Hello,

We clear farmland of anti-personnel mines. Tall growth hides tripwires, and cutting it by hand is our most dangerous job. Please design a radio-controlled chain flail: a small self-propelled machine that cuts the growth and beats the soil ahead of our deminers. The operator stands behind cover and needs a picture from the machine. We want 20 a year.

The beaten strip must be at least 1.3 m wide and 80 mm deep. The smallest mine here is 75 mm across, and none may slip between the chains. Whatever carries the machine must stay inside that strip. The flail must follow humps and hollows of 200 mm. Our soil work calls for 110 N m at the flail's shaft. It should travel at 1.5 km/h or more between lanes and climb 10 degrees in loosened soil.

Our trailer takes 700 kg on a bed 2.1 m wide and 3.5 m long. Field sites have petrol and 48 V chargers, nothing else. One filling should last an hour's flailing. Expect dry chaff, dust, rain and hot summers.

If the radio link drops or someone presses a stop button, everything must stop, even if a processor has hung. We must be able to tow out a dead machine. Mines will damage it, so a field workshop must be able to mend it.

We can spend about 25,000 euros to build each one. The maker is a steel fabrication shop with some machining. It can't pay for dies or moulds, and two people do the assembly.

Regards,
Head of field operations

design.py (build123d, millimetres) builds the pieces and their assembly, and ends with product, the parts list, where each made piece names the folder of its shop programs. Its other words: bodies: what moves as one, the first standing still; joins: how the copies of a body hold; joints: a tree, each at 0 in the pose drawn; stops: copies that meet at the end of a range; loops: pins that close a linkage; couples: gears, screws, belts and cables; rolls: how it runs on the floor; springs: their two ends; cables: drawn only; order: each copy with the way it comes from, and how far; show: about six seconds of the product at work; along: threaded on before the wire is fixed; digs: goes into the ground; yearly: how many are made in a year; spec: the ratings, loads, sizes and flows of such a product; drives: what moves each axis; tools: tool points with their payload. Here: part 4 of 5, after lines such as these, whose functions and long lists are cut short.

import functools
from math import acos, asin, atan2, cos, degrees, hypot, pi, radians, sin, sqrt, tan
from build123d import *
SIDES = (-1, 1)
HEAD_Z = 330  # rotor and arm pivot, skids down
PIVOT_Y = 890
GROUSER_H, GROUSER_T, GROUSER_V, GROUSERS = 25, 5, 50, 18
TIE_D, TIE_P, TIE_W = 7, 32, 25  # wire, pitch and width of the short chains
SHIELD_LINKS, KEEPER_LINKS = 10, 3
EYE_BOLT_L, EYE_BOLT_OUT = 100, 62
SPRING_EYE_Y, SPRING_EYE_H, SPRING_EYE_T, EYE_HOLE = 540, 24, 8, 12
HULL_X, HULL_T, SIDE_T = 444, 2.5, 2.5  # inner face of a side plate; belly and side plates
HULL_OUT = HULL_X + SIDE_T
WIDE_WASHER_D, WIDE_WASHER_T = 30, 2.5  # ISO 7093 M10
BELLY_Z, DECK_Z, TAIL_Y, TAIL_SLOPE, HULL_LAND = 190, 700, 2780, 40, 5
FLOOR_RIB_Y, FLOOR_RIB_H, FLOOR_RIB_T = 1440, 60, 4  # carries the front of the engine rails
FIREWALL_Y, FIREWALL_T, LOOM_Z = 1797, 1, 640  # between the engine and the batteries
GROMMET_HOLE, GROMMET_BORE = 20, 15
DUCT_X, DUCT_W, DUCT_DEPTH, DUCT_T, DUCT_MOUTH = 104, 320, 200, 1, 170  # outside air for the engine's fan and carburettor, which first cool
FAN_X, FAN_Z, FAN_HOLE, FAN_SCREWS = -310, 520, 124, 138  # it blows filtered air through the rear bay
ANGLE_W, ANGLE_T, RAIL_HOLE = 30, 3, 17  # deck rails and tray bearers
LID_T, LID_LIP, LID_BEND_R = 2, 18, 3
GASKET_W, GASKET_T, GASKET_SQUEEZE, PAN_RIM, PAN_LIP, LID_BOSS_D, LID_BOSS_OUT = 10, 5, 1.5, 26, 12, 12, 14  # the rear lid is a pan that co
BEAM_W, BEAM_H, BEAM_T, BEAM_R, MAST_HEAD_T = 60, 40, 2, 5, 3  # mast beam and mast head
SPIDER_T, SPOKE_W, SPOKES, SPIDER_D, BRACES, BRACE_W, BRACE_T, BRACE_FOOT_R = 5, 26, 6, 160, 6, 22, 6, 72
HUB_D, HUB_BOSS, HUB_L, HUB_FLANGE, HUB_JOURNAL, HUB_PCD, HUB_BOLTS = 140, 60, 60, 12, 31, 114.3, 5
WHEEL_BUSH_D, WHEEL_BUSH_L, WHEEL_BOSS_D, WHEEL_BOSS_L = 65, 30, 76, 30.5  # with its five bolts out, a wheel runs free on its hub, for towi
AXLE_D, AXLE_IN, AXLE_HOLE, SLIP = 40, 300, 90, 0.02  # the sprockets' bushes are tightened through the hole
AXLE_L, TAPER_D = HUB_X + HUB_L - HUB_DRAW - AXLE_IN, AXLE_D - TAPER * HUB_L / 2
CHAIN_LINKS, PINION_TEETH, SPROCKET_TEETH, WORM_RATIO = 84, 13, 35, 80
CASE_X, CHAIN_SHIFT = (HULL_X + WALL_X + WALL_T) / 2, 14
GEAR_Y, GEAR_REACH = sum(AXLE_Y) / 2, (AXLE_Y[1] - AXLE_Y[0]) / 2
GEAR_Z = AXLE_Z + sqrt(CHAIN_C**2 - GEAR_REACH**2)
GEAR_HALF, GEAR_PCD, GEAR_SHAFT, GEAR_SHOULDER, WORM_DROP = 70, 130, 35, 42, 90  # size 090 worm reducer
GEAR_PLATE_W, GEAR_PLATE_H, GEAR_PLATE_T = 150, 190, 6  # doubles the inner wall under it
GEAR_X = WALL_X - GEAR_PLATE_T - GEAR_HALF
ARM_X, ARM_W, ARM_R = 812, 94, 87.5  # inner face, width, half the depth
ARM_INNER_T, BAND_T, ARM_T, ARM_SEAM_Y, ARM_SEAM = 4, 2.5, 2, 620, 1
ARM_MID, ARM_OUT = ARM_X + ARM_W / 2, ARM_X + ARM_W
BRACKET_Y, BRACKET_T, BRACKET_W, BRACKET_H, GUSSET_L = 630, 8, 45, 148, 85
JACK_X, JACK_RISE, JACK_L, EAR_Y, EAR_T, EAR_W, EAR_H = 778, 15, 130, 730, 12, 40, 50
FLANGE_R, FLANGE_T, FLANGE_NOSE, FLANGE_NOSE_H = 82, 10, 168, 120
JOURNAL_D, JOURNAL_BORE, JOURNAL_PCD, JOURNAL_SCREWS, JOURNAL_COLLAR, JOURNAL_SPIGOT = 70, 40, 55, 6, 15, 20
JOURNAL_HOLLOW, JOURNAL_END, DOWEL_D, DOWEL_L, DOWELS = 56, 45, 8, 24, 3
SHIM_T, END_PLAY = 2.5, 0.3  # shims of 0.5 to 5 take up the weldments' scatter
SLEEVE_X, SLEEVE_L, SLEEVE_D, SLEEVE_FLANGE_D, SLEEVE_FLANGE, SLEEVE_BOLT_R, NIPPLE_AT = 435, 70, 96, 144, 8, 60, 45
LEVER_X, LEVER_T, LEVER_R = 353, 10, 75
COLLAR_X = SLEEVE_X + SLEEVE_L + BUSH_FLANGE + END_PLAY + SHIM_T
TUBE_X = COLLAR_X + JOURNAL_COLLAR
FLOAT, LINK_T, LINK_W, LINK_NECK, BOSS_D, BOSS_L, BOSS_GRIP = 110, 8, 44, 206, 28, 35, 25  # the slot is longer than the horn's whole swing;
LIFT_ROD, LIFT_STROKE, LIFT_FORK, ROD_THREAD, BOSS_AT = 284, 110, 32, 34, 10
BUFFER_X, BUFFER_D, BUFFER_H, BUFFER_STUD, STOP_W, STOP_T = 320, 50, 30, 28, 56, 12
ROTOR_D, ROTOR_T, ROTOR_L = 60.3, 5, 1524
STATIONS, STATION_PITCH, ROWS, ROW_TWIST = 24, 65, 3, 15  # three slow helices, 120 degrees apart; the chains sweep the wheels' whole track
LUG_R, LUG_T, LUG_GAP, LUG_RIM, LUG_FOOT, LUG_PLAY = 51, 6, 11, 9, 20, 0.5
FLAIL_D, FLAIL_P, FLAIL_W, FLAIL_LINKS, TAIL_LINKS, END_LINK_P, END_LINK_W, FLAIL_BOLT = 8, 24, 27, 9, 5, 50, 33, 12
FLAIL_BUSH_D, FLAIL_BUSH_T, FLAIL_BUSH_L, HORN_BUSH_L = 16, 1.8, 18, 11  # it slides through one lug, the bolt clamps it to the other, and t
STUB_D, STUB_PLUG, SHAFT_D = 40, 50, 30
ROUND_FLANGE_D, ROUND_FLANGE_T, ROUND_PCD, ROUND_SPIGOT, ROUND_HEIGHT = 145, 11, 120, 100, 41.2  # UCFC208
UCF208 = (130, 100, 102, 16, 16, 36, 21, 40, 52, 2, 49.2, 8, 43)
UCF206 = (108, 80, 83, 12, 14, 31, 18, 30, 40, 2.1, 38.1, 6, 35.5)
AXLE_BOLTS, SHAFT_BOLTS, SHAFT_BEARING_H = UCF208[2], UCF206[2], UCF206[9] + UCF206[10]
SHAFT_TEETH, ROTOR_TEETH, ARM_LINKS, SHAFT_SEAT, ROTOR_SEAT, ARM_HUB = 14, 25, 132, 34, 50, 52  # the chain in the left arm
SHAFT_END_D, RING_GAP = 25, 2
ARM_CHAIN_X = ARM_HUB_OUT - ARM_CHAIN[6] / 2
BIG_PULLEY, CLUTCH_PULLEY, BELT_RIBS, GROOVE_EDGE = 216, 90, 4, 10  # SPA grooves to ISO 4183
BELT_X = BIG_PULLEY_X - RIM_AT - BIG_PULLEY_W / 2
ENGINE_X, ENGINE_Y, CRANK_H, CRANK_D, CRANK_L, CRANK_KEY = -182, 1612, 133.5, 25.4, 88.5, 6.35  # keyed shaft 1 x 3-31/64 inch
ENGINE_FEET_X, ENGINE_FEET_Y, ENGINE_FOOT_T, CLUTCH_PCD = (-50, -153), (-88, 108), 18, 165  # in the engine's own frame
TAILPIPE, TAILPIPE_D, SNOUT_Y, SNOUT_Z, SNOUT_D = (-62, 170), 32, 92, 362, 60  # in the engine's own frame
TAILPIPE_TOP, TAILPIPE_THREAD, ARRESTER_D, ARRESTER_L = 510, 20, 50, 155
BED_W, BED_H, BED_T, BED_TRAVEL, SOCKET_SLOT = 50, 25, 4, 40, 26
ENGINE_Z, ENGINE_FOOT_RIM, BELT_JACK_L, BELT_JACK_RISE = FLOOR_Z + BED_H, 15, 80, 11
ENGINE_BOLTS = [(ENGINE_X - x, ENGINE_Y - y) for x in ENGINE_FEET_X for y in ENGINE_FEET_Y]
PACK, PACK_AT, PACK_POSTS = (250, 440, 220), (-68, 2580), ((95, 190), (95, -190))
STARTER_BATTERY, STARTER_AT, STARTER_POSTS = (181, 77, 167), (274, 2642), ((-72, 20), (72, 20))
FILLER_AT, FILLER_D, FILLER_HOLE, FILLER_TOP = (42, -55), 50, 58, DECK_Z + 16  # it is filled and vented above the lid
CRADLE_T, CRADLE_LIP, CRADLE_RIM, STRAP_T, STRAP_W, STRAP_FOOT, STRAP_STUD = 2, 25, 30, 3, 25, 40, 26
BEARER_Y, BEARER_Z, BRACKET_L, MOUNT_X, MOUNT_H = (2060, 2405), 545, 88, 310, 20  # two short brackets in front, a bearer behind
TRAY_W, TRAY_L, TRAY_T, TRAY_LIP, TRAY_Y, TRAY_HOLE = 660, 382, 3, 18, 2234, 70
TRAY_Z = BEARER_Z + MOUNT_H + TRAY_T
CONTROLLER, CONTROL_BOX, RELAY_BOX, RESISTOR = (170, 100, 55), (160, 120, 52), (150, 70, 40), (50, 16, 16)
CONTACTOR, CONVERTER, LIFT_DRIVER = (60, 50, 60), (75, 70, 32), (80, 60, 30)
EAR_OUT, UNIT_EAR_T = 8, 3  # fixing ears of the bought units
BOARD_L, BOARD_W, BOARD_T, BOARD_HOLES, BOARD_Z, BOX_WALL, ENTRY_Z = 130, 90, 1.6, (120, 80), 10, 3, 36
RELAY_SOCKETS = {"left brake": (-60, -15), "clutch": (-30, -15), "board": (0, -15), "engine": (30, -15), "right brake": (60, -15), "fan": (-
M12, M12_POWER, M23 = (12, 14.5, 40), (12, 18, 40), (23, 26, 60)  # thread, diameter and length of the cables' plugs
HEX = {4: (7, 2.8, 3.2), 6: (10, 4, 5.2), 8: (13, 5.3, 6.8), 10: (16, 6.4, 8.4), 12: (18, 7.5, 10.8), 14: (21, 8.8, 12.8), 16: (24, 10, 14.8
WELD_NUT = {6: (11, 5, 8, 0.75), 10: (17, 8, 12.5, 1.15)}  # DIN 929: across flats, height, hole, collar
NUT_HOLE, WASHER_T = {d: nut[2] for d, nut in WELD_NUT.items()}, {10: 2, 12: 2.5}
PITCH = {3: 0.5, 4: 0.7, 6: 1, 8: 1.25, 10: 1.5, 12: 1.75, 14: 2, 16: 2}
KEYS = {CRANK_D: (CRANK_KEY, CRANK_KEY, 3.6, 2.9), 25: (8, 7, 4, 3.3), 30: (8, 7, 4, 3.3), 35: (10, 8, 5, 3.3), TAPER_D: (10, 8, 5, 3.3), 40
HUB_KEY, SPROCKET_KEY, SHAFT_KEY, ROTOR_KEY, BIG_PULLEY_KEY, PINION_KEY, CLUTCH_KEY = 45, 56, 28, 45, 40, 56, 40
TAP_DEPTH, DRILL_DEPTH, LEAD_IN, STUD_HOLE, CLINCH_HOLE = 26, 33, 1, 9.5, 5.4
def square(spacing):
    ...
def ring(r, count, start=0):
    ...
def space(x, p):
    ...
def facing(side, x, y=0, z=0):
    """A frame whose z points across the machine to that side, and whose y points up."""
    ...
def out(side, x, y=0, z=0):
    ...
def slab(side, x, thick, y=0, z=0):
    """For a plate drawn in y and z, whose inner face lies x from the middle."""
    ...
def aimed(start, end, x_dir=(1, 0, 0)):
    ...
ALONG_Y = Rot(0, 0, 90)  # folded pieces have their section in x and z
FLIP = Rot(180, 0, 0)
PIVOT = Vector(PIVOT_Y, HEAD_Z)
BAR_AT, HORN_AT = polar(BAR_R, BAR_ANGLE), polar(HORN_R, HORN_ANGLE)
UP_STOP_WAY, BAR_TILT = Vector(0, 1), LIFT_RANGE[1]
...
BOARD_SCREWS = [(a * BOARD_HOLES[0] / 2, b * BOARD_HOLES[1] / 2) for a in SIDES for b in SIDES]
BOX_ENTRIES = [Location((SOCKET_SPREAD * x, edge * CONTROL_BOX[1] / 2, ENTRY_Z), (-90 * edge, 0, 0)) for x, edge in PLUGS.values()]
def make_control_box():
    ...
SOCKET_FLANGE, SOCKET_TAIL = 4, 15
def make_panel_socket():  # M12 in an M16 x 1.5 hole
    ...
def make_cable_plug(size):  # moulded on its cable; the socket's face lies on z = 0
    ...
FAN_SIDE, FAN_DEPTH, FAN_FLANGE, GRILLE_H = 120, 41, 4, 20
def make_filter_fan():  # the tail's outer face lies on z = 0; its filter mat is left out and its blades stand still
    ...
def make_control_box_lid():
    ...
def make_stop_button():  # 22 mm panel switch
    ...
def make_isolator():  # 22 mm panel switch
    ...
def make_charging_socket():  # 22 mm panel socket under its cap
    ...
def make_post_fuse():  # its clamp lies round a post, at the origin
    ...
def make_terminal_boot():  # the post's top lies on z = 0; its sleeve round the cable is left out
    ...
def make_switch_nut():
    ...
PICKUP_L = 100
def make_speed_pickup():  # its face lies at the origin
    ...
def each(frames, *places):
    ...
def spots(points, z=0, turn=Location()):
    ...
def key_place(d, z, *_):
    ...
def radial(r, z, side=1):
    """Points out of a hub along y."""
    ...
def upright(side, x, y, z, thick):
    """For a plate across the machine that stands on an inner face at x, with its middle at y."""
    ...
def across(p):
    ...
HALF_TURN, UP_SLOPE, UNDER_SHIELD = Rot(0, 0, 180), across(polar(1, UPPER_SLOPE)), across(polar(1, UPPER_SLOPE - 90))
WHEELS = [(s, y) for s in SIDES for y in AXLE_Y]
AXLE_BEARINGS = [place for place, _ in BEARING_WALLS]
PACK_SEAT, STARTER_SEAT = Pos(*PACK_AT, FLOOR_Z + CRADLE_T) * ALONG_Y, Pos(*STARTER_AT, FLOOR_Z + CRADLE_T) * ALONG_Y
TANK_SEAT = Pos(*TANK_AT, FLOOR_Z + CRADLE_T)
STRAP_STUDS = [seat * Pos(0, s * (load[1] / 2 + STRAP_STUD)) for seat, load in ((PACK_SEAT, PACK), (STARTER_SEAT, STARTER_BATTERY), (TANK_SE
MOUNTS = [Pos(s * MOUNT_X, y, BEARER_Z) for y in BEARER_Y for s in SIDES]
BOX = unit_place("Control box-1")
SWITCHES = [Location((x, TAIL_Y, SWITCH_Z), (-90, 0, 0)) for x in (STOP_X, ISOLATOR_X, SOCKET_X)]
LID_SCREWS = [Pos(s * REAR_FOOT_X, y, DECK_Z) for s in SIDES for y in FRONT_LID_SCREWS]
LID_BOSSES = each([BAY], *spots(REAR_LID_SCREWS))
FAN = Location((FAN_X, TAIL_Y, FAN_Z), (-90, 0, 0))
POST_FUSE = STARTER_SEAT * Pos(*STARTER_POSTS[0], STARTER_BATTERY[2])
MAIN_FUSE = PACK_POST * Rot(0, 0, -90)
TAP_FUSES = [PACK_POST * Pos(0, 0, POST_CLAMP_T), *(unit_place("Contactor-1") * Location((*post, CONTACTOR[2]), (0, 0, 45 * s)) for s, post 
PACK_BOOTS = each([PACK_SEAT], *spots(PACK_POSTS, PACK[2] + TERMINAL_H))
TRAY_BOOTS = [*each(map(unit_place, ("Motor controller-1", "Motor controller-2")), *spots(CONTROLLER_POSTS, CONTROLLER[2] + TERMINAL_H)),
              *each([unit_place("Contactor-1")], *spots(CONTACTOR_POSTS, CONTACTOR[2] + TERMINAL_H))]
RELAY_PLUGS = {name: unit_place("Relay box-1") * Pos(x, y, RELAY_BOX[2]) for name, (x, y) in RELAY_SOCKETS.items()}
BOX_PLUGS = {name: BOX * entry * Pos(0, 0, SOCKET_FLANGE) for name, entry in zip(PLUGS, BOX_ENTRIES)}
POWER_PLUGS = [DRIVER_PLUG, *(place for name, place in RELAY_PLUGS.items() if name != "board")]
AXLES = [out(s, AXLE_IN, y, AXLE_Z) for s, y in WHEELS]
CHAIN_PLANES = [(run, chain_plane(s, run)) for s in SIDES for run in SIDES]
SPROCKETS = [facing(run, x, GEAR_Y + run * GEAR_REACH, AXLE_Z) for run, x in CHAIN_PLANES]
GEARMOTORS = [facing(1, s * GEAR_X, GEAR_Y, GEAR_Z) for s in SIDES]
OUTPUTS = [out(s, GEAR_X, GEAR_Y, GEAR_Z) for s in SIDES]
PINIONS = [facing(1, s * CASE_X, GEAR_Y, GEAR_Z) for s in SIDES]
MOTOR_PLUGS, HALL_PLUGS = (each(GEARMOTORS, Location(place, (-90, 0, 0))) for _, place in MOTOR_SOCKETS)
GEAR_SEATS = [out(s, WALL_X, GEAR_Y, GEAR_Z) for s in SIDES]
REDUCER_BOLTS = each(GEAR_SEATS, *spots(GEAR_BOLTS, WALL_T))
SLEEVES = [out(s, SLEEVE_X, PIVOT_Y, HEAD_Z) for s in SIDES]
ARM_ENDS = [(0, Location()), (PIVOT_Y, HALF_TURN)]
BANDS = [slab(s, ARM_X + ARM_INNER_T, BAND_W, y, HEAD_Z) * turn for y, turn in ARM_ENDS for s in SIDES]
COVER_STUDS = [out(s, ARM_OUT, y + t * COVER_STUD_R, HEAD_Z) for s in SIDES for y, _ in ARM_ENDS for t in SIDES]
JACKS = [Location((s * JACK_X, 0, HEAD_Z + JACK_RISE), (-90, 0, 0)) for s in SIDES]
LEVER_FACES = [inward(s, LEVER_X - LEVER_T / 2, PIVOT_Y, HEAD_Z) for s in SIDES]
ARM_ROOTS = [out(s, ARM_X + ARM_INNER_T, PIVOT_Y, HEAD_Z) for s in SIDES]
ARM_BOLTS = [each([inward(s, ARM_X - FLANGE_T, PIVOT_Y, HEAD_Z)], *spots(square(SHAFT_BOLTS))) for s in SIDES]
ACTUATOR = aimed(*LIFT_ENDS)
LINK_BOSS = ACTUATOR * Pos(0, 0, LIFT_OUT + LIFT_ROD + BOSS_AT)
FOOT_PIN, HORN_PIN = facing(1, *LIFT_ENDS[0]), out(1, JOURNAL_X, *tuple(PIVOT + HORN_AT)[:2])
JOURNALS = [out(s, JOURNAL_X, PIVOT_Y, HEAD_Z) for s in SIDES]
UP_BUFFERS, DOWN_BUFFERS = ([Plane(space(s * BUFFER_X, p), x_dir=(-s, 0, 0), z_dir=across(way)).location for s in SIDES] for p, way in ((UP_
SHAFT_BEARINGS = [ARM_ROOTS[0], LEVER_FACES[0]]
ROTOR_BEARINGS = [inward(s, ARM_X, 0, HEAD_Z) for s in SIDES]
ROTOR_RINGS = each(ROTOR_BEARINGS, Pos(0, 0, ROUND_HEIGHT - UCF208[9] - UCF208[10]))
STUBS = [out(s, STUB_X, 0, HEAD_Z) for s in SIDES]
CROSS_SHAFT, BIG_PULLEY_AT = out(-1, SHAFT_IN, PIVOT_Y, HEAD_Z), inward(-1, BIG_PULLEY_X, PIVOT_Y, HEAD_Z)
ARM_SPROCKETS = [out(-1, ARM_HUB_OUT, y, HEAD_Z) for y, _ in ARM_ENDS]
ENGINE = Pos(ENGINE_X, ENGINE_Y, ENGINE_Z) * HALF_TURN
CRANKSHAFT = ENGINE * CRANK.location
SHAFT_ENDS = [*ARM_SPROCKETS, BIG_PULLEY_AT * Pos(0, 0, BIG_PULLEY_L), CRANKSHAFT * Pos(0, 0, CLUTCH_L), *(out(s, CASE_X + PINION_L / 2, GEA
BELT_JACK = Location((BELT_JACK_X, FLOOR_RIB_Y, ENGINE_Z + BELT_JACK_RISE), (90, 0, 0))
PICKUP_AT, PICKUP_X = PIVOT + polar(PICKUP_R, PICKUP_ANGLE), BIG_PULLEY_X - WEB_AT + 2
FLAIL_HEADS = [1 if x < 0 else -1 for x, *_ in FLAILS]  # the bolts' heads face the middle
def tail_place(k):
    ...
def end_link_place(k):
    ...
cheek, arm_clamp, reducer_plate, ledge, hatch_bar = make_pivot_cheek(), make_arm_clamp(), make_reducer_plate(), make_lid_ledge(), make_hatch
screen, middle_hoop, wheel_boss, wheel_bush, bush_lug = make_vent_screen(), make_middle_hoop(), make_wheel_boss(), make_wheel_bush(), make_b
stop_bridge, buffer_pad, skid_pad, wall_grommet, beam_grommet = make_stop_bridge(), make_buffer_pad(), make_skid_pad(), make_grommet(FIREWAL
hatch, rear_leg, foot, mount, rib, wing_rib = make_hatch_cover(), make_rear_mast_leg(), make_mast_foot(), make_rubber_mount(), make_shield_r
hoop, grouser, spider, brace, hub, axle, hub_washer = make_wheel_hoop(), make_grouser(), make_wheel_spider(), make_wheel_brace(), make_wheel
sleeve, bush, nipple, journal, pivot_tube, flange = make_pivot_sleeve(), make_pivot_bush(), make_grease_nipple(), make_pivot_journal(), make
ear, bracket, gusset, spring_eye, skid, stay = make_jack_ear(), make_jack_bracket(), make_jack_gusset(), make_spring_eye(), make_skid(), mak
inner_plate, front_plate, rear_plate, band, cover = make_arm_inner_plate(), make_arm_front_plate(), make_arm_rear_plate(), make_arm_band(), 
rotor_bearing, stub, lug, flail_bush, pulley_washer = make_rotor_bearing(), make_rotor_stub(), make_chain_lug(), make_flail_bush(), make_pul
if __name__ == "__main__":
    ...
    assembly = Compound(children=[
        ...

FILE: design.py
        *[place * axle for place in AXLES],  # Half axle

        *[place * key_place(*AXLE_KEYS[0]) * make_key(AXLE_D, SPROCKET_KEY) for place in AXLES],  # Sprocket key
        *[place * key_place(*AXLE_KEYS[1]) * make_key(TAPER_D, HUB_KEY) for place in AXLES],  # Hub key
        *[place * make_square_bearing(UCF208) for place in AXLE_BEARINGS],  # Axle bearing
        *[place * make_bearing_ring(UCF208) for place in AXLE_BEARINGS],  # Axle bearing ring
        *[place * radial(UCF208[8] / 2, UCF208[12], -1) * make_grub_screw(8, 6) for place in AXLE_BEARINGS + ROTOR_RINGS],  # Ring grub screw
        *[place * make_bolt(14, 35) for place in each(AXLE_BEARINGS, *spots(square(AXLE_BOLTS), UCF208[4]))],  # Axle bearing bolt
        *[place * make_axle_sprocket() for place in SPROCKETS],  # Axle sprocket
        *[facing(run, x, GEAR_Y, GEAR_Z) * make_roller_chain() for run, x in CHAIN_PLANES],  # Roller chain
        *[place * make_double_pinion() for place in PINIONS],  # Double pinion
        *[place * key_place(GEAR_SHAFT, CASE_X - GEAR_X) * make_key(GEAR_SHAFT, PINION_KEY) for place in OUTPUTS],  # Pinion key
        *[place * make_worm_reducer() for place in GEARMOTORS],  # Worm reducer
        *[place * make_worm_wheel() for place in OUTPUTS],  # Worm wheel
        *[place * make_worm_shaft() for place in GEARMOTORS],  # Worm shaft
        *[place * make_travel_motor() for place in GEARMOTORS],  # Travel motor
        *[place * make_motor_brake() for place in GEARMOTORS],  # Motor brake
        *[place * Pos(0, 0, -GEAR_PLATE_T) * reducer_plate for place in GEAR_SEATS],  # Reducer plate
        *[place * make_washer(10) for place in REDUCER_BOLTS],  # Reducer washer
        *[place * Pos(0, 0, WASHER_T[10]) * make_bolt(10, 30) for place in REDUCER_BOLTS],  # Reducer bolt

        *[place * sleeve for place in SLEEVES],  # Pivot sleeve
        *[place * bush for place in SLEEVES],  # Pivot bush
        *[place * radial(SLEEVE_D / 2, NIPPLE_AT) * nipple for place in SLEEVES],  # Grease nipple
        *[place * make_cap_screw(8, 20) for place in each(SLEEVES, *spots(ring(SLEEVE_BOLT_R, 4, 45), HULL_OUT - SLEEVE_X + SLEEVE_FLANGE))],  # Sleeve screw
        *[place * journal for place in JOURNALS],  # Pivot journal
        *[place * make_dowel() for place in each(JOURNALS, *spots(DOWEL_HOLES, -LEVER_T))],  # Dowel
        *[out(s, COLLAR_X - SHIM_T, PIVOT_Y, HEAD_Z) * make_pivot_shim() for s in SIDES],  # Pivot shim
        *[out(s, TUBE_X, PIVOT_Y, HEAD_Z) * pivot_tube for s in SIDES],  # Pivot tube
        *[slab(s, ARM_X - FLANGE_T, FLANGE_T, PIVOT_Y, HEAD_Z) * flange for s in SIDES],  # Pivot flange
        *[upright(s, ARM_X - FLANGE_T, EAR_Y + EAR_T / 2, HEAD_Z + JACK_RISE, EAR_T) * ear for s in SIDES],  # Jack ear
        *[place * Pos(0, 0, BRACKET_Y + HEX[12][1]) * FLIP * make_bolt(12, JACK_L) for place in JACKS],  # Jack screw
        *[place * Pos(0, 0, EAR_Y + EAR_T) * make_nut(12) for place in JACKS],  # Jack nut
        slab(-1, LEVER_X - LEVER_T / 2, LEVER_T, PIVOT_Y, HEAD_Z) * make_bearing_lever(),  # Bearing lever-1
        slab(1, LEVER_X - LEVER_T / 2, LEVER_T, PIVOT_Y, HEAD_Z) * make_lift_lever(),  # Lift lever-1
        facing(1, *space(-LEVER_X, PIVOT + BAR_AT)) * Rot(0, 0, BAR_TILT) * make_lift_bar(),  # Lift bar-1
        *[LEVER_FACES[0] * place * make_countersunk_screw(8, 25) for place in spots(ring(JOURNAL_PCD / 2, JOURNAL_SCREWS), -0.04)],  # Bearing lever screw
        *[LEVER_FACES[1] * place * make_cap_screw(8, 25) for place in spots(ring(JOURNAL_PCD / 2, JOURNAL_SCREWS))],  # Lift lever screw
        ACTUATOR * make_lift_actuator(),  # Lift actuator-1
        ACTUATOR * Pos(0, 0, LIFT_OUT) * make_lift_rod(),  # Lift rod-1
        LINK_BOSS * make_link_boss(),  # Link boss-1
        LINK_BOSS * FLIP * make_nut(16, 8),  # Link nut-1
        LINK_BOSS * Location((LINK_T / 2, 0, BOSS_L), (0, -90, 0)) * make_float_link(),  # Float link-1
        FOOT_PIN * Pos(0, 0, LIFT_FORK / 2) * make_bolt(12, 55),  # Actuator bolt-1
        HORN_PIN * make_horn_bush(),  # Horn bush-1
        HORN_PIN * Pos(0, 0, HORN_BUSH_L) * make_washer(12),  # Horn washer-1
        HORN_PIN * Pos(0, 0, HORN_BUSH_L + WASHER_T[12]) * make_bolt(12, 40),  # Horn bolt-1
        *[place * Pos(-PAD_HOLE, 0, -STOP_T) * buffer_pad for place in DOWN_BUFFERS],  # Buffer pad
        *[place * make_rubber_buffer() for place in UP_BUFFERS + DOWN_BUFFERS],  # Rubber buffer
        *[place * FLIP * make_lock_nut() for place in (FOOT_PIN * Pos(0, 0, -LIFT_FORK / 2), HORN_PIN * Pos(0, 0, -LEVER_T))],  # Actuator nut

        *[slab(s, ARM_X, ARM_INNER_T, 0, HEAD_Z) * inner_plate for s in SIDES],  # Arm inner plate
        *[place * band for place in BANDS[:3]],  # Arm band
        BANDS[3] * make_keeper_band(),  # Keeper band-1
        *[slab(s, ARM_OUT - ARM_T, ARM_T, 0, HEAD_Z) * front_plate for s in SIDES],  # Arm front plate
        *[slab(s, ARM_OUT - ARM_T, ARM_T, PIVOT_Y, HEAD_Z) * HALF_TURN * rear_plate for s in SIDES],  # Arm rear plate
        *[slab(s, ARM_OUT, ARM_T, y, HEAD_Z) * turn * cover for s in SIDES for y, turn in ARM_ENDS],  # Arm cover
        *[place * make_weld_stud(25) for place in COVER_STUDS],  # Cover stud
        *[place * Pos(0, 0, ARM_T) * make_lock_nut(8) for place in COVER_STUDS],  # Cover nut
        *[upright(s, ARM_X, BRACKET_Y - BRACKET_T / 2, HEAD_Z, BRACKET_T) * bracket for s in SIDES],  # Jack bracket
        *[Plane((s * ARM_X, BRACKET_Y - BRACKET_T, HEAD_Z + JACK_RISE - s * BRACKET_T / 2), x_dir=(-s, 0, 0), z_dir=(0, 0, s)).location * gusset for s in SIDES],  # Jack gusset
        *[facing(1, s * ARM_MID - SPRING_EYE_T / 2, SPRING_EYE_Y, HEAD_Z + ARM_R) * spring_eye for s in SIDES],  # Spring eye
        *[facing(1, s * ARM_MID, 0, HEAD_Z) * skid_pad for s in SIDES],  # Skid pad
        *[facing(1, s * ARM_MID, 0, HEAD_Z) * skid for s in SIDES],  # Skid
        *[Pos(s * ARM_MID, 0, HEAD_Z) * aimed(across(SKID_JOINT), across(2 * SKID_JOINT - SKID_HEEL), (0, 0, -1)) * stay for s in SIDES],  # Skid stay
        *[place * arm_clamp for place in (ARM_ROOTS[0] * Pos(0, 0, UCF206[4]), ARM_ROOTS[1])],  # Arm clamp
        *[place * make_bolt(10, 40) for place in ARM_BOLTS[0]],  # Left arm bolt
        *[place * make_bolt(10, 25) for place in ARM_BOLTS[1]],  # Right arm bolt

        facing(1, -ROTOR_L / 2, 0, HEAD_Z) * make_rotor_tube(),  # Rotor tube-1
        *[place * stub for place in STUBS],  # Rotor stub
        *[facing(1, x - (s * (LUG_GAP + LUG_T) + LUG_T) / 2, 0, HEAD_Z) * Rot(0, 0, turn) * lug for (x, turn, _), s in zip(FLAILS, FLAIL_HEADS)],  # Chain lug
        *[facing(1, x + (s * (LUG_GAP + LUG_T) - LUG_T) / 2, 0, HEAD_Z) * Rot(0, 0, turn) * bush_lug for (x, turn, _), s in zip(FLAILS, FLAIL_HEADS)],  # Bush lug
        *[facing(s, *flail_pivots(k)[0]) * Pos(0, 0, -LUG_GAP / 2) * flail_bush for k, s in enumerate(FLAIL_HEADS)],  # Flail bush
        *[facing(s, *flail_pivots(k)[0]) * Pos(0, 0, FLAIL_BUSH_L - LUG_GAP / 2) * make_bolt(FLAIL_BOLT, 40) for k, s in enumerate(FLAIL_HEADS)],  # Flail bolt
        *[facing(-s, *flail_pivots(k)[0]) * Pos(0, 0, LUG_OUT) * make_lock_nut() for k, s in enumerate(FLAIL_HEADS)],  # Flail nut
        *[end_link_place(k) * make_end_link() for k in range(STATIONS)],  # End link
        *[Pos(flail_pivots(k)[1]) * Pos(0, 0, -FLAIL_D / 2) * make_link_chain(FLAIL_D, FLAIL_P, FLAIL_W, FLAIL_LINKS) for k in range(STATIONS)],  # Flail chain
        *[tail_place(k) * make_link_chain(FLAIL_D, FLAIL_P, FLAIL_W, TAIL_LINKS) for k in range(STATIONS)],  # Chain tail
        *[place * rotor_bearing for place in ROTOR_BEARINGS],  # Rotor bearing
        *[place * make_bearing_ring(UCF208) for place in ROTOR_RINGS],  # Rotor bearing ring
        *[place * make_bolt(12, 30) for place in each(ROTOR_BEARINGS, *spots(ring(ROUND_PCD / 2, 4, 45), ROUND_FLANGE_T))],  # Rotor bearing bolt
        *[place * make_lock_nut() for place in each(ROTOR_BEARINGS, *spots(ring(ROUND_PCD / 2, 4, 45), -ARM_INNER_T, FLIP))],  # Rotor bearing nut
        CROSS_SHAFT * make_cross_shaft(),  # Cross shaft-1
        *[place * make_square_bearing(UCF206) for place in SHAFT_BEARINGS],  # Shaft bearing
        *[place * make_bearing_ring(UCF206) for place in SHAFT_BEARINGS],  # Shaft bearing ring
        *[place * radial(UCF206[8] / 2, UCF206[12], -1) * make_grub_screw(6, 5) for place in SHAFT_BEARINGS],  # Shaft grub screw
        *[LEVER_FACES[0] * place * make_bolt(10, 25) for place in spots(square(SHAFT_BOLTS), UCF206[4])],  # Shaft bearing bolt
        ARM_SPROCKETS[0] * make_rotor_sprocket(),  # Rotor sprocket-1
        ARM_SPROCKETS[1] * make_shaft_sprocket(),  # Shaft sprocket-1
        STUBS[0] * key_place(*STUB_KEYS[0]) * make_key(SHAFT_D, ROTOR_KEY),  # Rotor key-1
        CROSS_SHAFT * key_place(*SHAFT_KEYS[1]) * make_key(SHAFT_END_D, SHAFT_KEY),  # Shaft key-1
        BIG_PULLEY_AT * make_cross_shaft_pulley(),  # Cross shaft pulley-1
        CROSS_SHAFT * key_place(*SHAFT_KEYS[0]) * make_key(SHAFT_END_D, BIG_PULLEY_KEY),  # Cross shaft key-1
        *[place * pulley_washer for place in SHAFT_ENDS],  # Pulley washer
        *[place * Pos(0, 0, END_WASHER_T) * make_bolt(10, 25) for place in SHAFT_ENDS],  # Pulley bolt
        out(-1, ARM_CHAIN_X, PIVOT_Y, HEAD_Z) * make_arm_chain(),  # Arm chain-1
        facing(1, -BELT_X, PIVOT_Y, HEAD_Z) * make_engine_belt(),  # Engine belt-1
        out(-1, PICKUP_X, PICKUP_AT.X, PICKUP_AT.Y) * make_speed_pickup(),  # Speed pickup-1
        *[facing(s, s * LEVER_T / 2 - LEVER_X, PICKUP_AT.X, PICKUP_AT.Y) * make_nut(12, 6) for s in SIDES],  # Pickup nut
        ENGINE * make_engine(),  # Engine-1
        ENGINE * make_engine_cowl(),  # Engine cowl-1
        ENGINE * Pos(*TAILPIPE, TAILPIPE_TOP - TAILPIPE_THREAD) * make_spark_arrester(),  # Spark arrester-1
        TANK_SEAT * make_fuel_tank(),  # Fuel tank-1
        TANK_SEAT * ALONG_Y * make_tank_strap(),  # Tank strap-1
        CRANKSHAFT * make_crankshaft(),  # Crankshaft-1
        *[Pos(x, y, ENGINE_Z - BED_T) * FLIP * make_washer(10) for x, y in ENGINE_BOLTS],  # Engine washer
        *[Pos(x, y, ENGINE_Z - BED_T - WASHER_T[10]) * FLIP * make_bolt(10, 20) for x, y in ENGINE_BOLTS],  # Engine bolt
        *[Pos(x, y, BELLY_Z) * make_belly_plug() for x, y in ENGINE_BOLTS],  # Belly plug
        BELT_JACK * Pos(0, 0, FLOOR_RIB_Y + BELT_JACK_L + ENGINE_FOOT_RIM - ENGINE_BOLTS[1][1]) * make_bolt(10, BELT_JACK_L),  # Belt jack screw-1
        BELT_JACK * make_nut(10),  # Belt jack nut-1
        CRANKSHAFT * make_clutch_field(),  # Clutch field-1
        CRANKSHAFT * make_clutch_pulley(),  # Clutch pulley-1
        CRANKSHAFT * key_place(CRANK_D, CRANK_L - 30) * make_key(CRANK_D, CLUTCH_KEY),  # Clutch key-1
        *[CRANKSHAFT * place * make_cap_screw(8, 16) for place in spots(ring(CLUTCH_PCD / 2, 4, 45), 4)],  # Clutch screw

        PACK_SEAT * make_battery(PACK, PACK_POSTS),  # Battery pack-1
        STARTER_SEAT * make_battery(STARTER_BATTERY, STARTER_POSTS),  # Starter battery-1
        POST_FUSE * make_post_fuse(),  # Post fuse-1
        MAIN_FUSE * make_post_fuse(),  # Main fuse-1
        *[place * make_post_fuse() for place in TAP_FUSES],  # Tap fuse
        *[place * make_terminal_boot() for place in PACK_BOOTS + TRAY_BOOTS],  # Terminal boot
        PACK_SEAT * ALONG_Y * make_pack_strap(),  # Pack strap-1
        STARTER_SEAT * ALONG_Y * make_starter_strap(),  # Starter strap-1
        *[place * Pos(0, 0, STRAP_T) * make_lock_nut(8) for place in STRAP_STUDS],  # Strap nut
        *[place * mount for place in MOUNTS],  # Rubber mount
        *[place * Pos(0, 0, -ANGLE_T) * FLIP * make_lock_nut(6) for place in MOUNTS],  # Mount nut
        Pos(0, TRAY_Y, TRAY_Z) * ALONG_Y * make_control_tray(),  # Control tray-1
        *[Pos(p) * Pos(0, 0, -TRAY_T) * FLIP * make_clinch_nut() for p in UNIT_SCREWS],  # Clinch nut
        *[place * Pos(0, 0, MOUNT_H + TRAY_T) * make_bolt(6, 8) for place in MOUNTS],  # Tray bolt
        *[unit_place(f"Motor controller-{n}") * make_unit(CONTROLLER, CONTROLLER_POSTS, 8) for n in (1, 2)],  # Motor controller
        unit_place("Relay box-1") * make_unit(RELAY_BOX, RELAY_POSTS, sockets=tuple(RELAY_SOCKETS.values())),  # Relay box-1
        unit_place("Contactor-1") * make_unit(CONTACTOR, CONTACTOR_POSTS),  # Contactor-1
        unit_place("Converter-1") * make_unit(CONVERTER),  # Converter-1
        unit_place("Lift driver-1") * make_unit(LIFT_DRIVER, sockets=(DRIVER_SOCKET,)),  # Lift driver-1
        unit_place("Precharge resistor-1") * make_unit(RESISTOR),  # Precharge resistor-1
        BOX * make_control_box(),  # Control box-1
        *[Pos(p) * Pos(0, 0, UNIT_EAR_T) * make_cap_screw(4, 10) for p in UNIT_SCREWS],  # Unit screw
        BOX * Pos(0, 0, BOARD_Z) * make_control_board(),  # Control board-1
        *[BOX * place * make_cap_screw(3, 8) for place in spots(BOARD_SCREWS, BOARD_Z + BOARD_T)],  # Board screw
        BOX * Pos(0, 0, CONTROL_BOX[2]) * make_control_box_lid(),  # Control box lid-1
        *[BOX * place * make_cap_screw(4, 12) for place in spots(BOX_SCREWS, CONTROL_BOX[2] + BOX_WALL)],  # Box lid screw
        *[BOX * entry * make_panel_socket() for entry in BOX_ENTRIES],  # Panel socket
        *[place * make_cable_plug(M12) for place in (*BOX_PLUGS.values(), RELAY_PLUGS["board"], *HALL_PLUGS)],  # Cable plug
        *[place * make_cable_plug(M12_POWER) for place in POWER_PLUGS],  # Power plug
        *[place * make_cable_plug(M23) for place in MOTOR_PLUGS],  # Motor plug
        FAN * make_filter_fan(),  # Filter fan-1
        *[FAN * place * make_cap_screw(4, 16) for place in spots(square(FAN_SCREWS), FAN_FLANGE)],  # Fan screw
        *[FAN * place * make_lock_nut(4) for place in spots(square(FAN_SCREWS), -HULL_T, FLIP)],  # Fan nut
        SWITCHES[0] * make_stop_button(),  # Stop button-1
        SWITCHES[1] * make_isolator(),  # Isolator-1
        SWITCHES[2] * make_charging_socket(),  # Charging socket-1
        *[place * Pos(0, 0, -HULL_T) * FLIP * make_switch_nut() for place in SWITCHES],  # Switch nut
    ])


# ================================================================ product
OLIVE, DARK, BRIGHT, ZINC = "#5f6551 paint", "#3d3a3b paint", "bright steel", "zinc steel"
S235, S355, C45, IRON, ALUMINIUM = "mild steel S235", "structural steel S355", "steel C45", "cast iron", "aluminium A380"

MADE = {
    (S355, OLIVE): ["Belly plate", "Side plate", "Pivot cheek", "Inner wall", "Floor rib", "Recovery eye", "Shield rib", "Wing rib", "Spring anchor", "Wheel hoop", "Middle hoop", "Grouser", "Wheel spider",
                    "Wheel brace", "Wheel boss", "Pivot sleeve", "Pivot journal", "Pivot tube", "Pivot flange", "Jack ear", "Bearing lever", "Lift lever", "Lift bar", "Arm inner plate", "Spring eye",
                    "Reducer plate", "Case bridge", "Stop bridge", "Buffer pad", "Actuator lug", "Float link", "Link boss"],
    ("wear steel 450 HB", OLIVE): ["Shield", "Shield apron"],
    (S235, OLIVE): ["Left deck rail", "Right deck rail", "Lid ledge", "Tray bearer", "Tray bracket", "Mast beam", "Engine rail", "Pack cradle", "Starter cradle", "Tank cradle", "Pack strap", "Starter strap",
                    "Tank strap", "Hatch bar", "Firewall", "Air duct", "Duct back", "Front mast leg", "Rear mast leg", "Mast head", "Camera hood", "Mast foot", "Long strip", "Short strip", "Staple",
                    "Arm band", "Keeper band", "Arm front plate", "Arm rear plate", "Arm cover", "Jack bracket", "Jack gusset", "Skid", "Skid pad", "Skid stay", "Cross ledge", "Coaming", "Lid boss"],
    ("aluminium 5052-H32", OLIVE): ["Front lid", "Rear lid", "Control tray", "Hatch cover", "Vent hood", "Hood back", "Vent screen"],
    (S235, ZINC): ["Arm clamp", "Pulley washer"],
    (S355, ZINC): ["Hub washer", "Nut plate"],
    (S355, DARK): ["Rotor tube", "Rotor stub", "Chain lug", "Bush lug"],
    ("alloy steel 42CrMo4", "blackened steel"): ["Flail bush", "Horn bush"],
    (C45, "blackened steel"): ["Wheel hub", "Half axle", "Cross shaft"],
    ("phosphor bronze", "phosphor bronze"): ["Pivot bush"],
    ("spring steel", "#55524f paint"): ["Head spring"],
    ("FR4", "green"): ["Control board"]}
# Every screw without a lock nut is set with medium thread-locker.
STANDARD = {
    "ISO4017 M6x8": ["Tray bolt", "Hood bolt"], "ISO4017 M6x12": ["Hatch bolt", "Lid bolt"],
    "ISO4017 M10x20": ["Engine bolt"], "ISO4017 M10x25": ["Shield bolt", "Shaft bearing bolt", "Pulley bolt", "Right arm bolt"], "ISO4017 M10x40": ["Left arm bolt"], f"ISO4017 M10x{BELT_JACK_L}": ["Belt jack screw"],
    "ISO4017 M10x30": ["Reducer bolt"], "ISO4017 M12x20": ["Wheel bolt"], "ISO4017 M12x30": ["Rotor bearing bolt"], "ISO4017 M12x40": ["Flail bolt", "Horn bolt"],
    f"ISO4017 M12x{JACK_L}": ["Jack screw"], "ISO4017 M14x35": ["Axle bearing bolt"], "ISO4017 M16x35": ["Hub bolt"],
    "ISO4762 M3x8": ["Mast head screw", "Board screw"], "ISO4762 M4x10": ["Unit screw"], "ISO4762 M4x12": ["Box lid screw"], "ISO4762 M4x16": ["Fan screw"], "ISO4762 M8x16": ["Clutch screw"],
    "ISO4762 M8x20": ["Sleeve screw"], "ISO4762 M8x25": ["Lift lever screw"], "ISO10642 M8x25": ["Bearing lever screw"],
    "ISO4026 M6x5": ["Shaft grub screw"], "ISO4026 M8x6": ["Ring grub screw"], f"ISO2338 {DOWEL_D}x{DOWEL_L}": ["Dowel"],
    "ISO10511 M4": ["Fan nut"], "ISO7040 M6": ["Mount nut"], "ISO7040 M8": ["Cover nut", "Strap nut", "Mast nut"], "ISO7040 M12": ["Flail nut", "Rotor bearing nut", "Actuator nut"],
    "ISO4032 M10": ["Belt jack nut"], "ISO4032 M12": ["Eye bolt nut", "Jack nut"], "ISO4035 M12x1": ["Pickup nut"], "ISO4035 M16": ["Link nut"],
    "ISO7089 M10": ["Engine washer", "Reducer washer"], "ISO7089 M12": ["Horn washer"], "CLINCH M4": ["Clinch nut"]}


def bought(name, material, finish, grams, *threads):
    return {"bought": name, "material": material, "finish": finish, "grams": grams, **({"threads": list(threads)} if threads else {})}


def thread(d, start, end, male=False, pitch=None):
    return {"male": male, "d": d, "pitch": pitch or PITCH[d], "from": list(start), "to": list(end)}


def tapped(d, points, top, depth, pitch=None):
    return [thread(d, (x, y, top), (x, y, top - depth), pitch=pitch) for x, y in points]


def grub_thread(unit):
    return thread(unit[11], (0, -unit[8] / 2, unit[12]), (0, -unit[7] / 2, unit[12]))


def parallel_key(shaft, length):
    w, h = KEYS[shaft][:2]
    return bought(f"parallel key DIN6885 A {w} x {h} x {length}, steel C45", C45, BRIGHT, round(w * h * (length - 0.2 * w) * 0.00785))


def weld_nut(d, grams):
    return bought(f"hexagon weld nut DIN 929 M{d}", S235, OLIVE, grams, thread(d, (0, 0, -WELD_NUT[d][3]), (0, 0, WELD_NUT[d][1])))


def weld_stud(length, grams):
    return bought(f"weld stud M8 x {length}, ISO 13918 PT, steel 4.8", S235, OLIVE, grams, thread(8, (0, 0, 1), (0, 0, length), True))


def grommet(panel, hole=GROMMET_HOLE, bore=GROMMET_BORE, grams=2):
    return {**bought(f"rubber grommet for a {hole} mm hole, {hole} x {bore}, {panel} mm panel", "rubber NBR", "black rubber", grams), "flexible": True}


def cable_plug(size, rating, grams):
    return bought(f"keyed circular cable plug M{size[0]}, moulded on, {rating}", "PA6", BLACK_PLASTIC, grams, thread(size[0], (0, 0, 0), (0, 0, 1 - SOCKET_DEPTH), True, 1))


AXLE_UNIT, ROTOR_UNIT = (f"flanged bearing unit {size}, triple-lip seals" for size in ("UCF208, shaft 40", "UCFC208, shaft 40"))
SHAFT_UNIT = "flanged bearing unit UCF206, shaft 30, single-lip seals with slingers"  # the cross shaft runs fast, and shut in
GEARMOTOR = "worm gearbox 090, 80:1, with brushless motor 48 V 1.5 kW 3000 rpm, Hall sensors and spring-applied brake 12 V"
PETROL_ENGINE = "petrol engine 420 cc 11 kW 3600 rpm, electric start, no recoil starter, 12 V 18 A charging coil, throttle servo, fuel pump, no tank, upright threaded tailpipe"
CLUTCH = f"electromagnetic clutch-brake 12 V 50 W 100 N m with {BELT_RIBS}-groove SPA pulley {CLUTCH_PULLEY}"
LINEAR_ACTUATOR = "linear actuator 48 V 6 kN 11 mm/s, stroke 110, self-locking to 13 kN, rod end M16, with adjustable end switches, and a potentiometer on its own lead"
ENCLOSURE = "die-cast enclosure 160 x 120 x 55 IP65 with nine entries M16 x 1.5"
FLAIL_CHAIN = f"link chain EN 818-2 grade 80, {FLAIL_D} x {FLAIL_P}, {FLAIL_LINKS + TAIL_LINKS} links, with a long end link"
RING_STEEL, BLACK_PLASTIC = "bearing steel 100Cr6", "black plastic"
BOUGHT = {
    "Weld stud": weld_stud(16, 6), "Cover stud": weld_stud(25, 9),
    "Shield weld nut": weld_nut(10, 10), "Rib weld nut": weld_nut(10, 10), "Lid weld nut": weld_nut(6, 3),
    "Actuator bolt": bought("hexagon bolt ISO 4014 M12 x 55, 8.8", C45, ZINC, 64, thread(12, (0, 0, -25), (0, 0, -55), True)),  # a pin: its lock nut only just meets the fork
    "Firewall grommet": grommet(FIREWALL_T), "Duct grommet": grommet(DUCT_T), "Beam grommet": grommet(BEAM_T), "Head grommet": grommet(MAST_HEAD_T), "Filler grommet": grommet(LID_T, FILLER_HOLE, FILLER_D, 7),
    "Lid gasket": bought(f"self-adhesive sealing strip of closed-cell EPDM sponge, {GASKET_W} x {GASKET_T}, 3.3 m", "foam", "black rubber", 25),
    "Tube plug": bought(f"ribbed plug for box tube {BEAM_W} x {BEAM_H} x {BEAM_T}", "LDPE", BLACK_PLASTIC, 9),
    "Belly plug": {**bought(f"oblong blanking grommet for a {SOCKET_SLOT} x {SOCKET_SLOT + BED_TRAVEL} slot, {HULL_T} mm panel", "rubber NBR", "black rubber", 8), "flexible": True},
    "Terminal boot": bought(f"insulating terminal boot for a {POST_D} mm post", "rubber EPDM", "black rubber", 2),
    **{name: bought(f"large washer ISO7093 M10, {WIDE_WASHER_D} x {WIDE_WASHER_T}, zinc steel", S235, ZINC, 12) for name in ("Shield shim", "Shield washer")},
    "Wheel bush": bought(f"wrapped composite bush {HUB_BOSS} x {WHEEL_BUSH_D} x {WHEEL_BUSH_L}", "mild steel strip with sintered bronze and PTFE lining", "tin-plated steel", 110),
    "Rubber buffer": bought(f"rubber bump stop {BUFFER_D} x {BUFFER_H}, stud M10 x {BUFFER_STUD}", "rubber NR", "black rubber", 110, thread(10, (0, 0, 0), (0, 0, -BUFFER_STUD), True)),
    "Pivot shim": bought(f"shim ring DIN 988 {JOURNAL_D} x 90 x {SHIM_T}", C45, BRIGHT, 49),
    "Sprocket key": parallel_key(AXLE_D, SPROCKET_KEY), "Hub key": parallel_key(TAPER_D, HUB_KEY), "Pinion key": parallel_key(GEAR_SHAFT, PINION_KEY),
    "Rotor key": parallel_key(SHAFT_D, ROTOR_KEY), "Shaft key": parallel_key(SHAFT_END_D, SHAFT_KEY), "Cross shaft key": parallel_key(SHAFT_END_D, BIG_PULLEY_KEY),
    "Clutch key": bought("square key 1/4 inch x 40, round ends", C45, BRIGHT, 12),
    "Eye bolt": bought(f"eye bolt DIN 444 LB M12 x {EYE_BOLT_L}, 8.8", C45, "blackened steel", 115, thread(12, (0, 0, 20), (0, 0, EYE_BOLT_L), True)),
    "Grease nipple": bought("straight cone-head grease nipple M6", S235, ZINC, 3, thread(6, (0, 0, 0), (0, 0, -5.5), True)),
    "Rubber mount": bought("rubber mount 20 x 20, M6 stud and M6 thread", "rubber NR", "black rubber", 20, thread(6, (0, 0, 0), (0, 0, -10), True), *tapped(6, [(0, 0)], MOUNT_H, 8)),
    "Shield chain": bought(f"link chain {TIE_D} x {TIE_P}, {SHIELD_LINKS} links", S235, "blackened steel", 290),
    "Keeper chain": bought(f"link chain {TIE_D} x {TIE_P}, {KEEPER_LINKS} links", S235, "blackened steel", 87),
    **{name: bought(FLAIL_CHAIN, "alloy steel 42CrMo4", "blackened steel", grams) for name, grams in (("End link", 54), ("Flail chain", 300), ("Chain tail", 167))},
    "Axle bearing": bought(AXLE_UNIT, IRON, OLIVE, 1620), "Axle bearing ring": bought(AXLE_UNIT, RING_STEEL, BRIGHT, 280, grub_thread(UCF208)),
    "Shaft bearing": bought(SHAFT_UNIT, IRON, "green paint", 960), "Shaft bearing ring": bought(SHAFT_UNIT, RING_STEEL, BRIGHT, 140, grub_thread(UCF206)),
    "Rotor bearing": bought(ROTOR_UNIT, IRON, "#6c6e66 paint", 1700), "Rotor bearing ring": bought(ROTOR_UNIT, RING_STEEL, "blackened steel", 280, grub_thread(UCF208)),
    "Roller chain": bought(f"roller chain 12B-1, simplex, {CHAIN_LINKS} pitches", C45, "blackened steel", 1950),
    "Axle sprocket": bought(f"sprocket 12B-1, {SPROCKET_TEETH} teeth, hardened, with taper bush 2012, bore 40, keyway 12", C45, BRIGHT, 4150),
    "Double pinion": bought(f"double sprocket for two 12B-1 chains, {PINION_TEETH} teeth, hardened, bore {GEAR_SHAFT}, keyway 10", C45, BRIGHT, 1130),
    "Worm reducer": bought(GEARMOTOR, ALUMINIUM, "blue paint", 8000, *(t for s in SIDES for t in tapped(10, GEAR_BOLTS, s * GEAR_HALF, s * 20))),
    "Worm wheel": bought(GEARMOTOR, C45, BRIGHT, 5400, *tapped(10, [(0, 0)], OUTPUT_L, TAP_DEPTH)), "Worm shaft": bought(GEARMOTOR, C45, BRIGHT, 3700),
    "Travel motor": bought(GEARMOTOR, ALUMINIUM, "black paint", 4000, *(thread(plug[0], (x, y, z), (x, y - SOCKET_DEPTH, z), pitch=1) for plug, (x, y, z) in MOTOR_SOCKETS)),
    "Motor brake": bought(GEARMOTOR, S235, "black paint", 1400),
    "Arm chain": bought(f"roller chain 530 with O-rings, {ARM_LINKS} pitches, with joining link", C45, "blackened steel", 2400),
    "Shaft sprocket": bought(f"sprocket for chain 530, {SHAFT_TEETH} teeth, hardened, bore {SHAFT_END_D}, keyway 8", C45, BRIGHT, 550),
    "Rotor sprocket": bought(f"sprocket for chain 530, {ROTOR_TEETH} teeth, hardened, bore 30, keyway 8", C45, BRIGHT, 1200),
    "Cross shaft pulley": bought(f"V-belt pulley SPA {BIG_PULLEY}, {BELT_RIBS} grooves, bore {SHAFT_END_D}, keyway 8", IRON, "blackened steel", 5250),
    "Engine belt": bought(f"banded V-belt {BELT_RIBS}/XPA 1932", "rubber CR", "black rubber", 1270),
    "Engine": bought(PETROL_ENGINE, ALUMINIUM, "aluminium", 21000, *(thread(8, (0, y, CRANK_H + z), (-18, y, CRANK_H + z)) for y, z in ring(CLUTCH_PCD / 2, 4, 45)),
                     *tapped(10, [(x, y) for x in ENGINE_FEET_X for y in ENGINE_FEET_Y], 0, -ENGINE_FOOT_T),
                     thread(TAILPIPE_D, (*TAILPIPE, TAILPIPE_TOP), (*TAILPIPE, TAILPIPE_TOP - TAILPIPE_THREAD - 4), True, 1.5)),
    "Engine cowl": bought(PETROL_ENGINE, "steel DC01", "red paint", 4200),
    "Spark arrester": bought(f"spark arrester with rain cap and skirt, M{TAILPIPE_D} x 1.5", "stainless steel 304", BRIGHT, 420, thread(TAILPIPE_D, (0, 0, 0), (0, 0, TAILPIPE_THREAD), pitch=1.5)),
    "Fuel tank": bought("upright petrol tank 6.5 litres with long filler neck, vented cap, dip pipe, strainer and tap", "steel DC01", "black paint", 2550),
    "Crankshaft": bought(PETROL_ENGINE, C45, BRIGHT, 5500, *tapped(10, [(0, 0)], CRANK_L, TAP_DEPTH)),
    "Clutch field": bought(CLUTCH, S235, ZINC, 1600), "Clutch pulley": bought(CLUTCH, S235, ZINC, 3950),
    "Lift actuator": bought(LINEAR_ACTUATOR, ALUMINIUM, "grey paint", 3400),
    "Lift rod": bought(LINEAR_ACTUATOR, "stainless steel 304", BRIGHT, 800, thread(16, (0, 0, LIFT_ROD), (0, 0, LIFT_ROD + ROD_THREAD), True)),
    "Battery pack": bought("lithium iron phosphate pack 48 V 50 Ah with protection board and thermistors", "ABS", BLACK_PLASTIC, 24000),
    "Starter battery": bought("sealed lead battery 12 V 18 Ah", "ABS", BLACK_PLASTIC, 5800),
    "Motor controller": bought("brushless motor controller 48 V, 40 A rated, current limit 50 A", ALUMINIUM, "aluminium", 1100),
    "Relay box": bought("relay box 12 V, five fused changeover relays 30 A, with five L-coded M12 power sockets 16 A and one M12 signal socket", "PA6", BLACK_PLASTIC, 400, *tapped(12, RELAY_SOCKETS.values(), RELAY_BOX[2], SOCKET_DEPTH, 1)),
    "Precharge resistor": bought("wirewound resistor 100 ohm 50 W in an aluminium case", ALUMINIUM, "aluminium", 35),
    "Filter fan": bought("filter fan 12 V 7 W, 120 x 38, 185 m3/h, with louvres and mat, IP54", "ABS", BLACK_PLASTIC, 450),
    "Panel socket": bought("keyed circular panel socket M12, A-coded, 5 to 17 pins, 1.5 A 30 V, with leads", "brass C360", "nickel", 15, thread(16, (0, 0, 0), (0, 0, -10), True, 1.5),
                           *tapped(12, [(0, 0)], SOCKET_FLANGE, SOCKET_DEPTH, 1)),
    "Cable plug": cable_plug(M12, "A-coded, 5 to 17 pins, 1.5 A each, 30 V", 15), "Power plug": cable_plug(M12_POWER, "L-coded, five pins, 16 A each, 63 V", 25),
    "Motor plug": cable_plug(M23, "six pins, 45 A each", 90),
    "Contactor": bought("contactor 48 V 200 A, coil 12 V", "PA6", BLACK_PLASTIC, 400),
    "Main fuse": bought("sheathed battery post clamp with terminal fuse 125 A 58 V", "brass C360", "red plastic", 70),
    "Converter": bought("DC converter 48 V to 12 V 5 A, isolated, with input fuse", ALUMINIUM, "aluminium", 250),
    "Lift driver": bought("DC motor driver 48 V 10 A, reversing, with fuse and L-coded M12 power socket 16 A", ALUMINIUM, "aluminium", 200, *tapped(12, [DRIVER_SOCKET], LIFT_DRIVER[2], SOCKET_DEPTH, 1)),
    "Control box": bought(ENCLOSURE, ALUMINIUM, "grey paint", 420, *tapped(3, BOARD_SCREWS, BOARD_Z, 8), *tapped(4, BOX_SCREWS, CONTROL_BOX[2], 12),
                          *(thread(16, entry.position, (entry * Pos(0, 0, -BOX_WALL)).position, pitch=1.5) for entry in BOX_ENTRIES)),
    "Control box lid": bought("clear lid with gasket for the enclosure 160 x 120", "PC", "clear", 70),
    "Stop button": bought("emergency stop button 22 mm, latching, two opening contacts 10 A", "PA6", "red plastic", 70, thread(22, (0, 0, 0), (0, 0, -14), True, 1.5)),
    "Isolator": bought("battery isolator switch 48 V 150 A, 22 mm", "PA6", "red plastic", 150, thread(22, (0, 0, 0), (0, 0, -14), True, 1.5)),
    "Charging socket": bought("charging socket 58 V 20 A, 22 mm, with cap", "PA6", BLACK_PLASTIC, 60, thread(22, (0, 0, 0), (0, 0, -14), True, 1.5)),
    "Post fuse": bought("sheathed battery post clamp with fuse 30 A 32 V", "brass C360", "red plastic", 45),
    "Tap fuse": bought("sheathed post clamp with fuse 15 A 58 V", "brass C360", "red plastic", 45),
    "Switch nut": bought("panel nut M22 x 1.5", "brass C360", "nickel", 15, thread(22, (0, 0, 0), (0, 0, 6), pitch=1.5)),
    "Speed pickup": bought("inductive sensor M12 x 1, 12 V, range 4 mm", "brass C360", "nickel", 45, thread(12, (0, 0, 0), (0, 0, PICKUP_L - 8), True, 1)),
    "Camera": bought("camera with video transmitter 12 V 3 W", "ABS", "white plastic", 45),
    "Receiver": bought("radio control receiver 868 MHz, 12 V, serial output, with two stop relays 2 A that open when the link is lost", "ABS", "orange plastic", 25)}


def named(name, *numbers):
    return [f"{name}-{n}" for n in numbers or (1,)]


def lot(name, count, k=0):
    """The k-th set of so many copies."""
    return named(name, *range(k * count + 1, (k + 1) * count + 1))


def one(name, k=0):
    return f"{name}-{k + 1}"


def kit(k, **counts):
    """The k-th set of each of several pieces."""
    return [copy for name, count in counts.items() for copy in lot(name.replace("_", " "), count, k)]


# ---------------------------------------------------------------- what moves as one
SIDE_NAMES, WHEEL_NAMES = ("left", "right"), ("left wheels", "left rear wheel", "right wheels", "right rear wheel")
REAR_BANDS, DECK_RAILS = ("Arm band-3", "Keeper band-1"), ("Left deck rail-1", "Right deck rail-1")
FLAIL_PARTS = ("link", "chain", "tail")
BODIES = {
    "hull": ["Belly plate-1"],
    **{name: kit(w, Wheel_hoop=2, Middle_hoop=1, Grouser=GROUSERS, Wheel_spider=1, Wheel_brace=BRACES, Wheel_hub=1, Wheel_bolt=HUB_BOLTS, Hub_washer=1, Hub_bolt=1, Half_axle=1, Sprocket_key=1, Hub_key=1,
                 Axle_bearing_ring=2, Ring_grub_screw=2, Axle_sprocket=1, Wheel_boss=1, Wheel_bush=1) for w, name in enumerate(WHEEL_NAMES)},
    **{f"{side} pinion": [*kit(k, Worm_wheel=1, Double_pinion=1, Pinion_key=1), *kit(4 + k, Pulley_washer=1, Pulley_bolt=1)] for k, side in enumerate(SIDE_NAMES)},
    **{f"{side} worm": kit(k, Worm_shaft=1) for k, side in enumerate(SIDE_NAMES)},
    "arms": [*kit(0, Pivot_journal=2, Pivot_tube=2, Pivot_flange=2, Jack_ear=2, Jack_screw=2, Jack_nut=2, Bearing_lever=1, Lift_lever=1, Lift_bar=1, Bearing_lever_screw=JOURNAL_SCREWS,
                  Lift_lever_screw=JOURNAL_SCREWS, Arm_inner_plate=2, Arm_band=3, Keeper_band=1, Arm_front_plate=2, Arm_rear_plate=2, Arm_cover=4, Cover_nut=8, Jack_bracket=2, Jack_gusset=2,
                  Spring_eye=2, Skid=2, Skid_stay=2, Arm_clamp=2, Left_arm_bolt=4, Right_arm_bolt=4, Rotor_bearing=2, Rotor_bearing_bolt=8, Rotor_bearing_nut=8, Shaft_bearing=2,
                  Shaft_bearing_bolt=4, Speed_pickup=1, Pickup_nut=2, Keeper_chain=1, Arm_chain=1, Cover_stud=8, Skid_pad=2, Dowel=2 * DOWELS, Pivot_shim=2, Buffer_pad=2, Horn_washer=1, Horn_bolt=1),
             *lot("Rubber buffer", 2, 1), "Horn bush-1", "Actuator nut-2", "Staple-3"],
    "actuator": kit(0, Lift_actuator=1, Actuator_bolt=1, Actuator_nut=1),
    "actuator rod": kit(0, Lift_rod=1, Link_nut=1, Link_boss=1, Float_link=1),
    "rotor": [*kit(0, Rotor_tube=1, Rotor_stub=2, Chain_lug=STATIONS, Bush_lug=STATIONS, Flail_bush=STATIONS, Flail_bolt=STATIONS, Flail_nut=STATIONS, Rotor_bearing_ring=2, Rotor_sprocket=1, Rotor_key=1, Pulley_washer=1, Pulley_bolt=1),
              *lot("Ring grub screw", 2, 4)],
    "cross shaft": [*kit(0, Cross_shaft=1, Shaft_bearing_ring=2, Shaft_grub_screw=2, Cross_shaft_pulley=1, Cross_shaft_key=1, Shaft_sprocket=1, Shaft_key=1),
                    *named("Pulley washer", 2, 3), *named("Pulley bolt", 2, 3)],
    "crank": [*kit(0, Crankshaft=1, Clutch_pulley=1, Clutch_key=1), *kit(3, Pulley_washer=1, Pulley_bolt=1)],
    **{f"{part} {k + 1}": [one(name, k)] for part, name in zip(FLAIL_PARTS, ("End link", "Flail chain", "Chain tail")) for k in range(STATIONS)}}


def wheel_hoops(w):
    return one("Wheel hoop", 2 * w), one("Middle hoop", w), one("Wheel hoop", 2 * w + 1)


def welded(base, *others):
    return [[base, other, "weld"] for other in others]


MAST_STUD_COPIES, LEG_STUD_COPY = [lot("Weld stud", 2, k) for k in (3, 4, 5)], one("Weld stud", 12)
LID_NUTS = [lot("Lid weld nut", len(LID_SCREWS) // 2, k) for k in (0, 1)]
JOINS = [*welded("Belly plate-1", *kit(0, Side_plate=2, Pivot_cheek=2, Inner_wall=2, Firewall=1, Floor_rib=1, Engine_rail=2, Recovery_eye=2, Pack_cradle=1, Starter_cradle=1, Tank_cradle=1, Air_duct=1)),
         *welded("Floor rib-1", *kit(0, Engine_rail=2, Inner_wall=2, Rib_weld_nut=1)), *welded("Mast beam-1", "Firewall-1", *MAST_STUD_COPIES[0]), *welded("Air duct-1", "Duct back-1"),
         *([copy, "Control tray-1", "press"] for copy in lot("Clinch nut", len(UNIT_SCREWS))), ["Post fuse-1", "Starter battery-1", "clamp"], ["Main fuse-1", "Battery pack-1", "clamp"],
         *([one("Tap fuse", k), post, "clamp"] for k, post in enumerate(("Battery pack-1", "Contactor-1", "Contactor-1"))),
         *([boot, unit, "press"] for k, unit in enumerate(("Battery pack-1", *lot("Motor controller", 2), "Contactor-1")) for boot in lot("Terminal boot", 2, k)),
         *welded("Coaming-1", *kit(0, Lid_ledge=2, Cross_ledge=2)), *welded("Cross ledge-1", "Mast beam-1"), *welded("Cross ledge-2", "Belly plate-1"), ["Lid gasket-1", "Rear lid-1", "glue"],
         *welded("Front lid-1", *kit(0, Vent_hood=2, Hood_back=2, Vent_screen=2)),
         *(join for k, name in enumerate(("Pack cradle-1", "Starter cradle-1", "Tank cradle-1")) for join in welded(name, *lot("Weld stud", 2, k))),
         *welded("Shield-1", *kit(0, Shield_apron=1, Shield_rib=2, Wing_rib=2, Long_strip=4, Spring_anchor=2, Staple=2)), *welded("Shield apron-1", *kit(0, Shield_rib=2, Short_strip=2)),
         *welded("Mast head-1", *kit(0, Front_mast_leg=1, Rear_mast_leg=2)), *welded("Front mast leg-1", "Mast foot-1", LEG_STUD_COPY),
         *welded("Rotor tube-1", *kit(0, Rotor_stub=2, Chain_lug=STATIONS, Bush_lug=STATIONS)), *welded("Inner wall-2", "Actuator lug-1"), *welded("Float link-1", "Link boss-1"),
         *welded("Keeper band-1", "Staple-3"), ["Keeper chain-1", "Staple-3", "linked"]]
for k, (rail, lever) in enumerate(zip(DECK_RAILS, ("Bearing lever-1", "Lift lever-1"))):
    bands, bridges = (one("Arm band", k), REAR_BANDS[k]), kit(k, Case_bridge=2, Stop_bridge=1)
    bosses = lot("Lid boss", len(LID_BOSSES) // 2, k)
    JOINS += [*welded(one("Side plate", k), rail, "Mast beam-1", "Firewall-1", *bridges, *lot("Cross ledge", 2),
                      *kit(k, Pivot_cheek=1, Recovery_eye=1, Lid_ledge=1, Shield_weld_nut=1, Hatch_bar=2)),
              *welded(rail, *LID_NUTS[k], *MAST_STUD_COPIES[k + 1]), *welded(one("Lid ledge", k), *bosses[::2], *lot("Cross ledge", 2)), *welded(one("Cross ledge", k), *bosses[1::2]),
              *welded(one("Inner wall", k), "Firewall-1", "Tray bearer-1", one("Tray bracket", k), one("Reducer plate", k), *bridges),
              *welded(one("Vent hood", k), *kit(k, Hood_back=1, Vent_screen=1)), [one("Tube plug", k), "Mast head-1", "press"],
              *welded(one("Rear mast leg", k), one("Mast foot", k + 1)), *welded(one("Shield rib", k), one("Wing rib", k)), [one("Shield chain", k), one("Staple", k), "linked"],
              [one("Pivot bush", k), one("Pivot sleeve", k), "press"], *([dowel, one("Pivot journal", k), "press"] for dowel in lot("Dowel", DOWELS, k)),
              *welded(lever, "Lift bar-1", one("Buffer pad", k)), *welded(one("Pivot tube", k), *kit(k, Pivot_journal=1, Pivot_flange=1)), *welded(one("Pivot flange", k), one("Jack ear", k)),
              *welded(one("Arm inner plate", k), *bands, *kit(k, Jack_bracket=1, Jack_gusset=1)), *welded(one("Jack bracket", k), one("Jack gusset", k)),
              *welded(bands[0], *kit(k, Arm_front_plate=1, Skid_pad=1)), *welded(bands[1], *kit(k, Arm_front_plate=1, Arm_rear_plate=1, Spring_eye=1, Skid_stay=1)),
              *welded(one("Skid", k), *kit(k, Skid_pad=1, Skid_stay=1)),
              *welded(one("Arm front plate", k), *lot("Cover stud", 2, 2 * k)), *welded(one("Arm rear plate", k), *lot("Cover stud", 2, 2 * k + 1))]
for w in range(len(WHEELS)):
    hoops = wheel_hoops(w)
    JOINS += [*welded(one("Wheel spider", w), hoops[1], *kit(w, Wheel_brace=BRACES, Wheel_boss=1)), *welded(hoops[2], *lot("Wheel brace", BRACES, w)), [*kit(w, Wheel_bush=1, Wheel_boss=1), "press"],
              *(join for hoop in hoops for join in welded(hoop, *lot("Grouser", GROUSERS, w))), [one("Axle sprocket", w), one("Half axle", w), "clamp"]]

X, Y, Z = Vector(1, 0, 0), Vector(0, 1, 0), Vector(0, 0, 1)


def hinge(name, on, at, axis=X, moves=None, **more):
    return {"name": name, "type": "hinge", "on": on, "moves": moves or name, "at": list(at), "axis": list(axis), **more}


def flung(k):
    """How far a station's end link, chain and tail turn from hanging to standing out straight."""
    _, lug, link = FLAILS[k]
    return lug - link - (360 if lug > 90 else 0), link + 90, -flail_tail(k)[1]


LINK_SWING, CHAIN_SWING = 113, 90
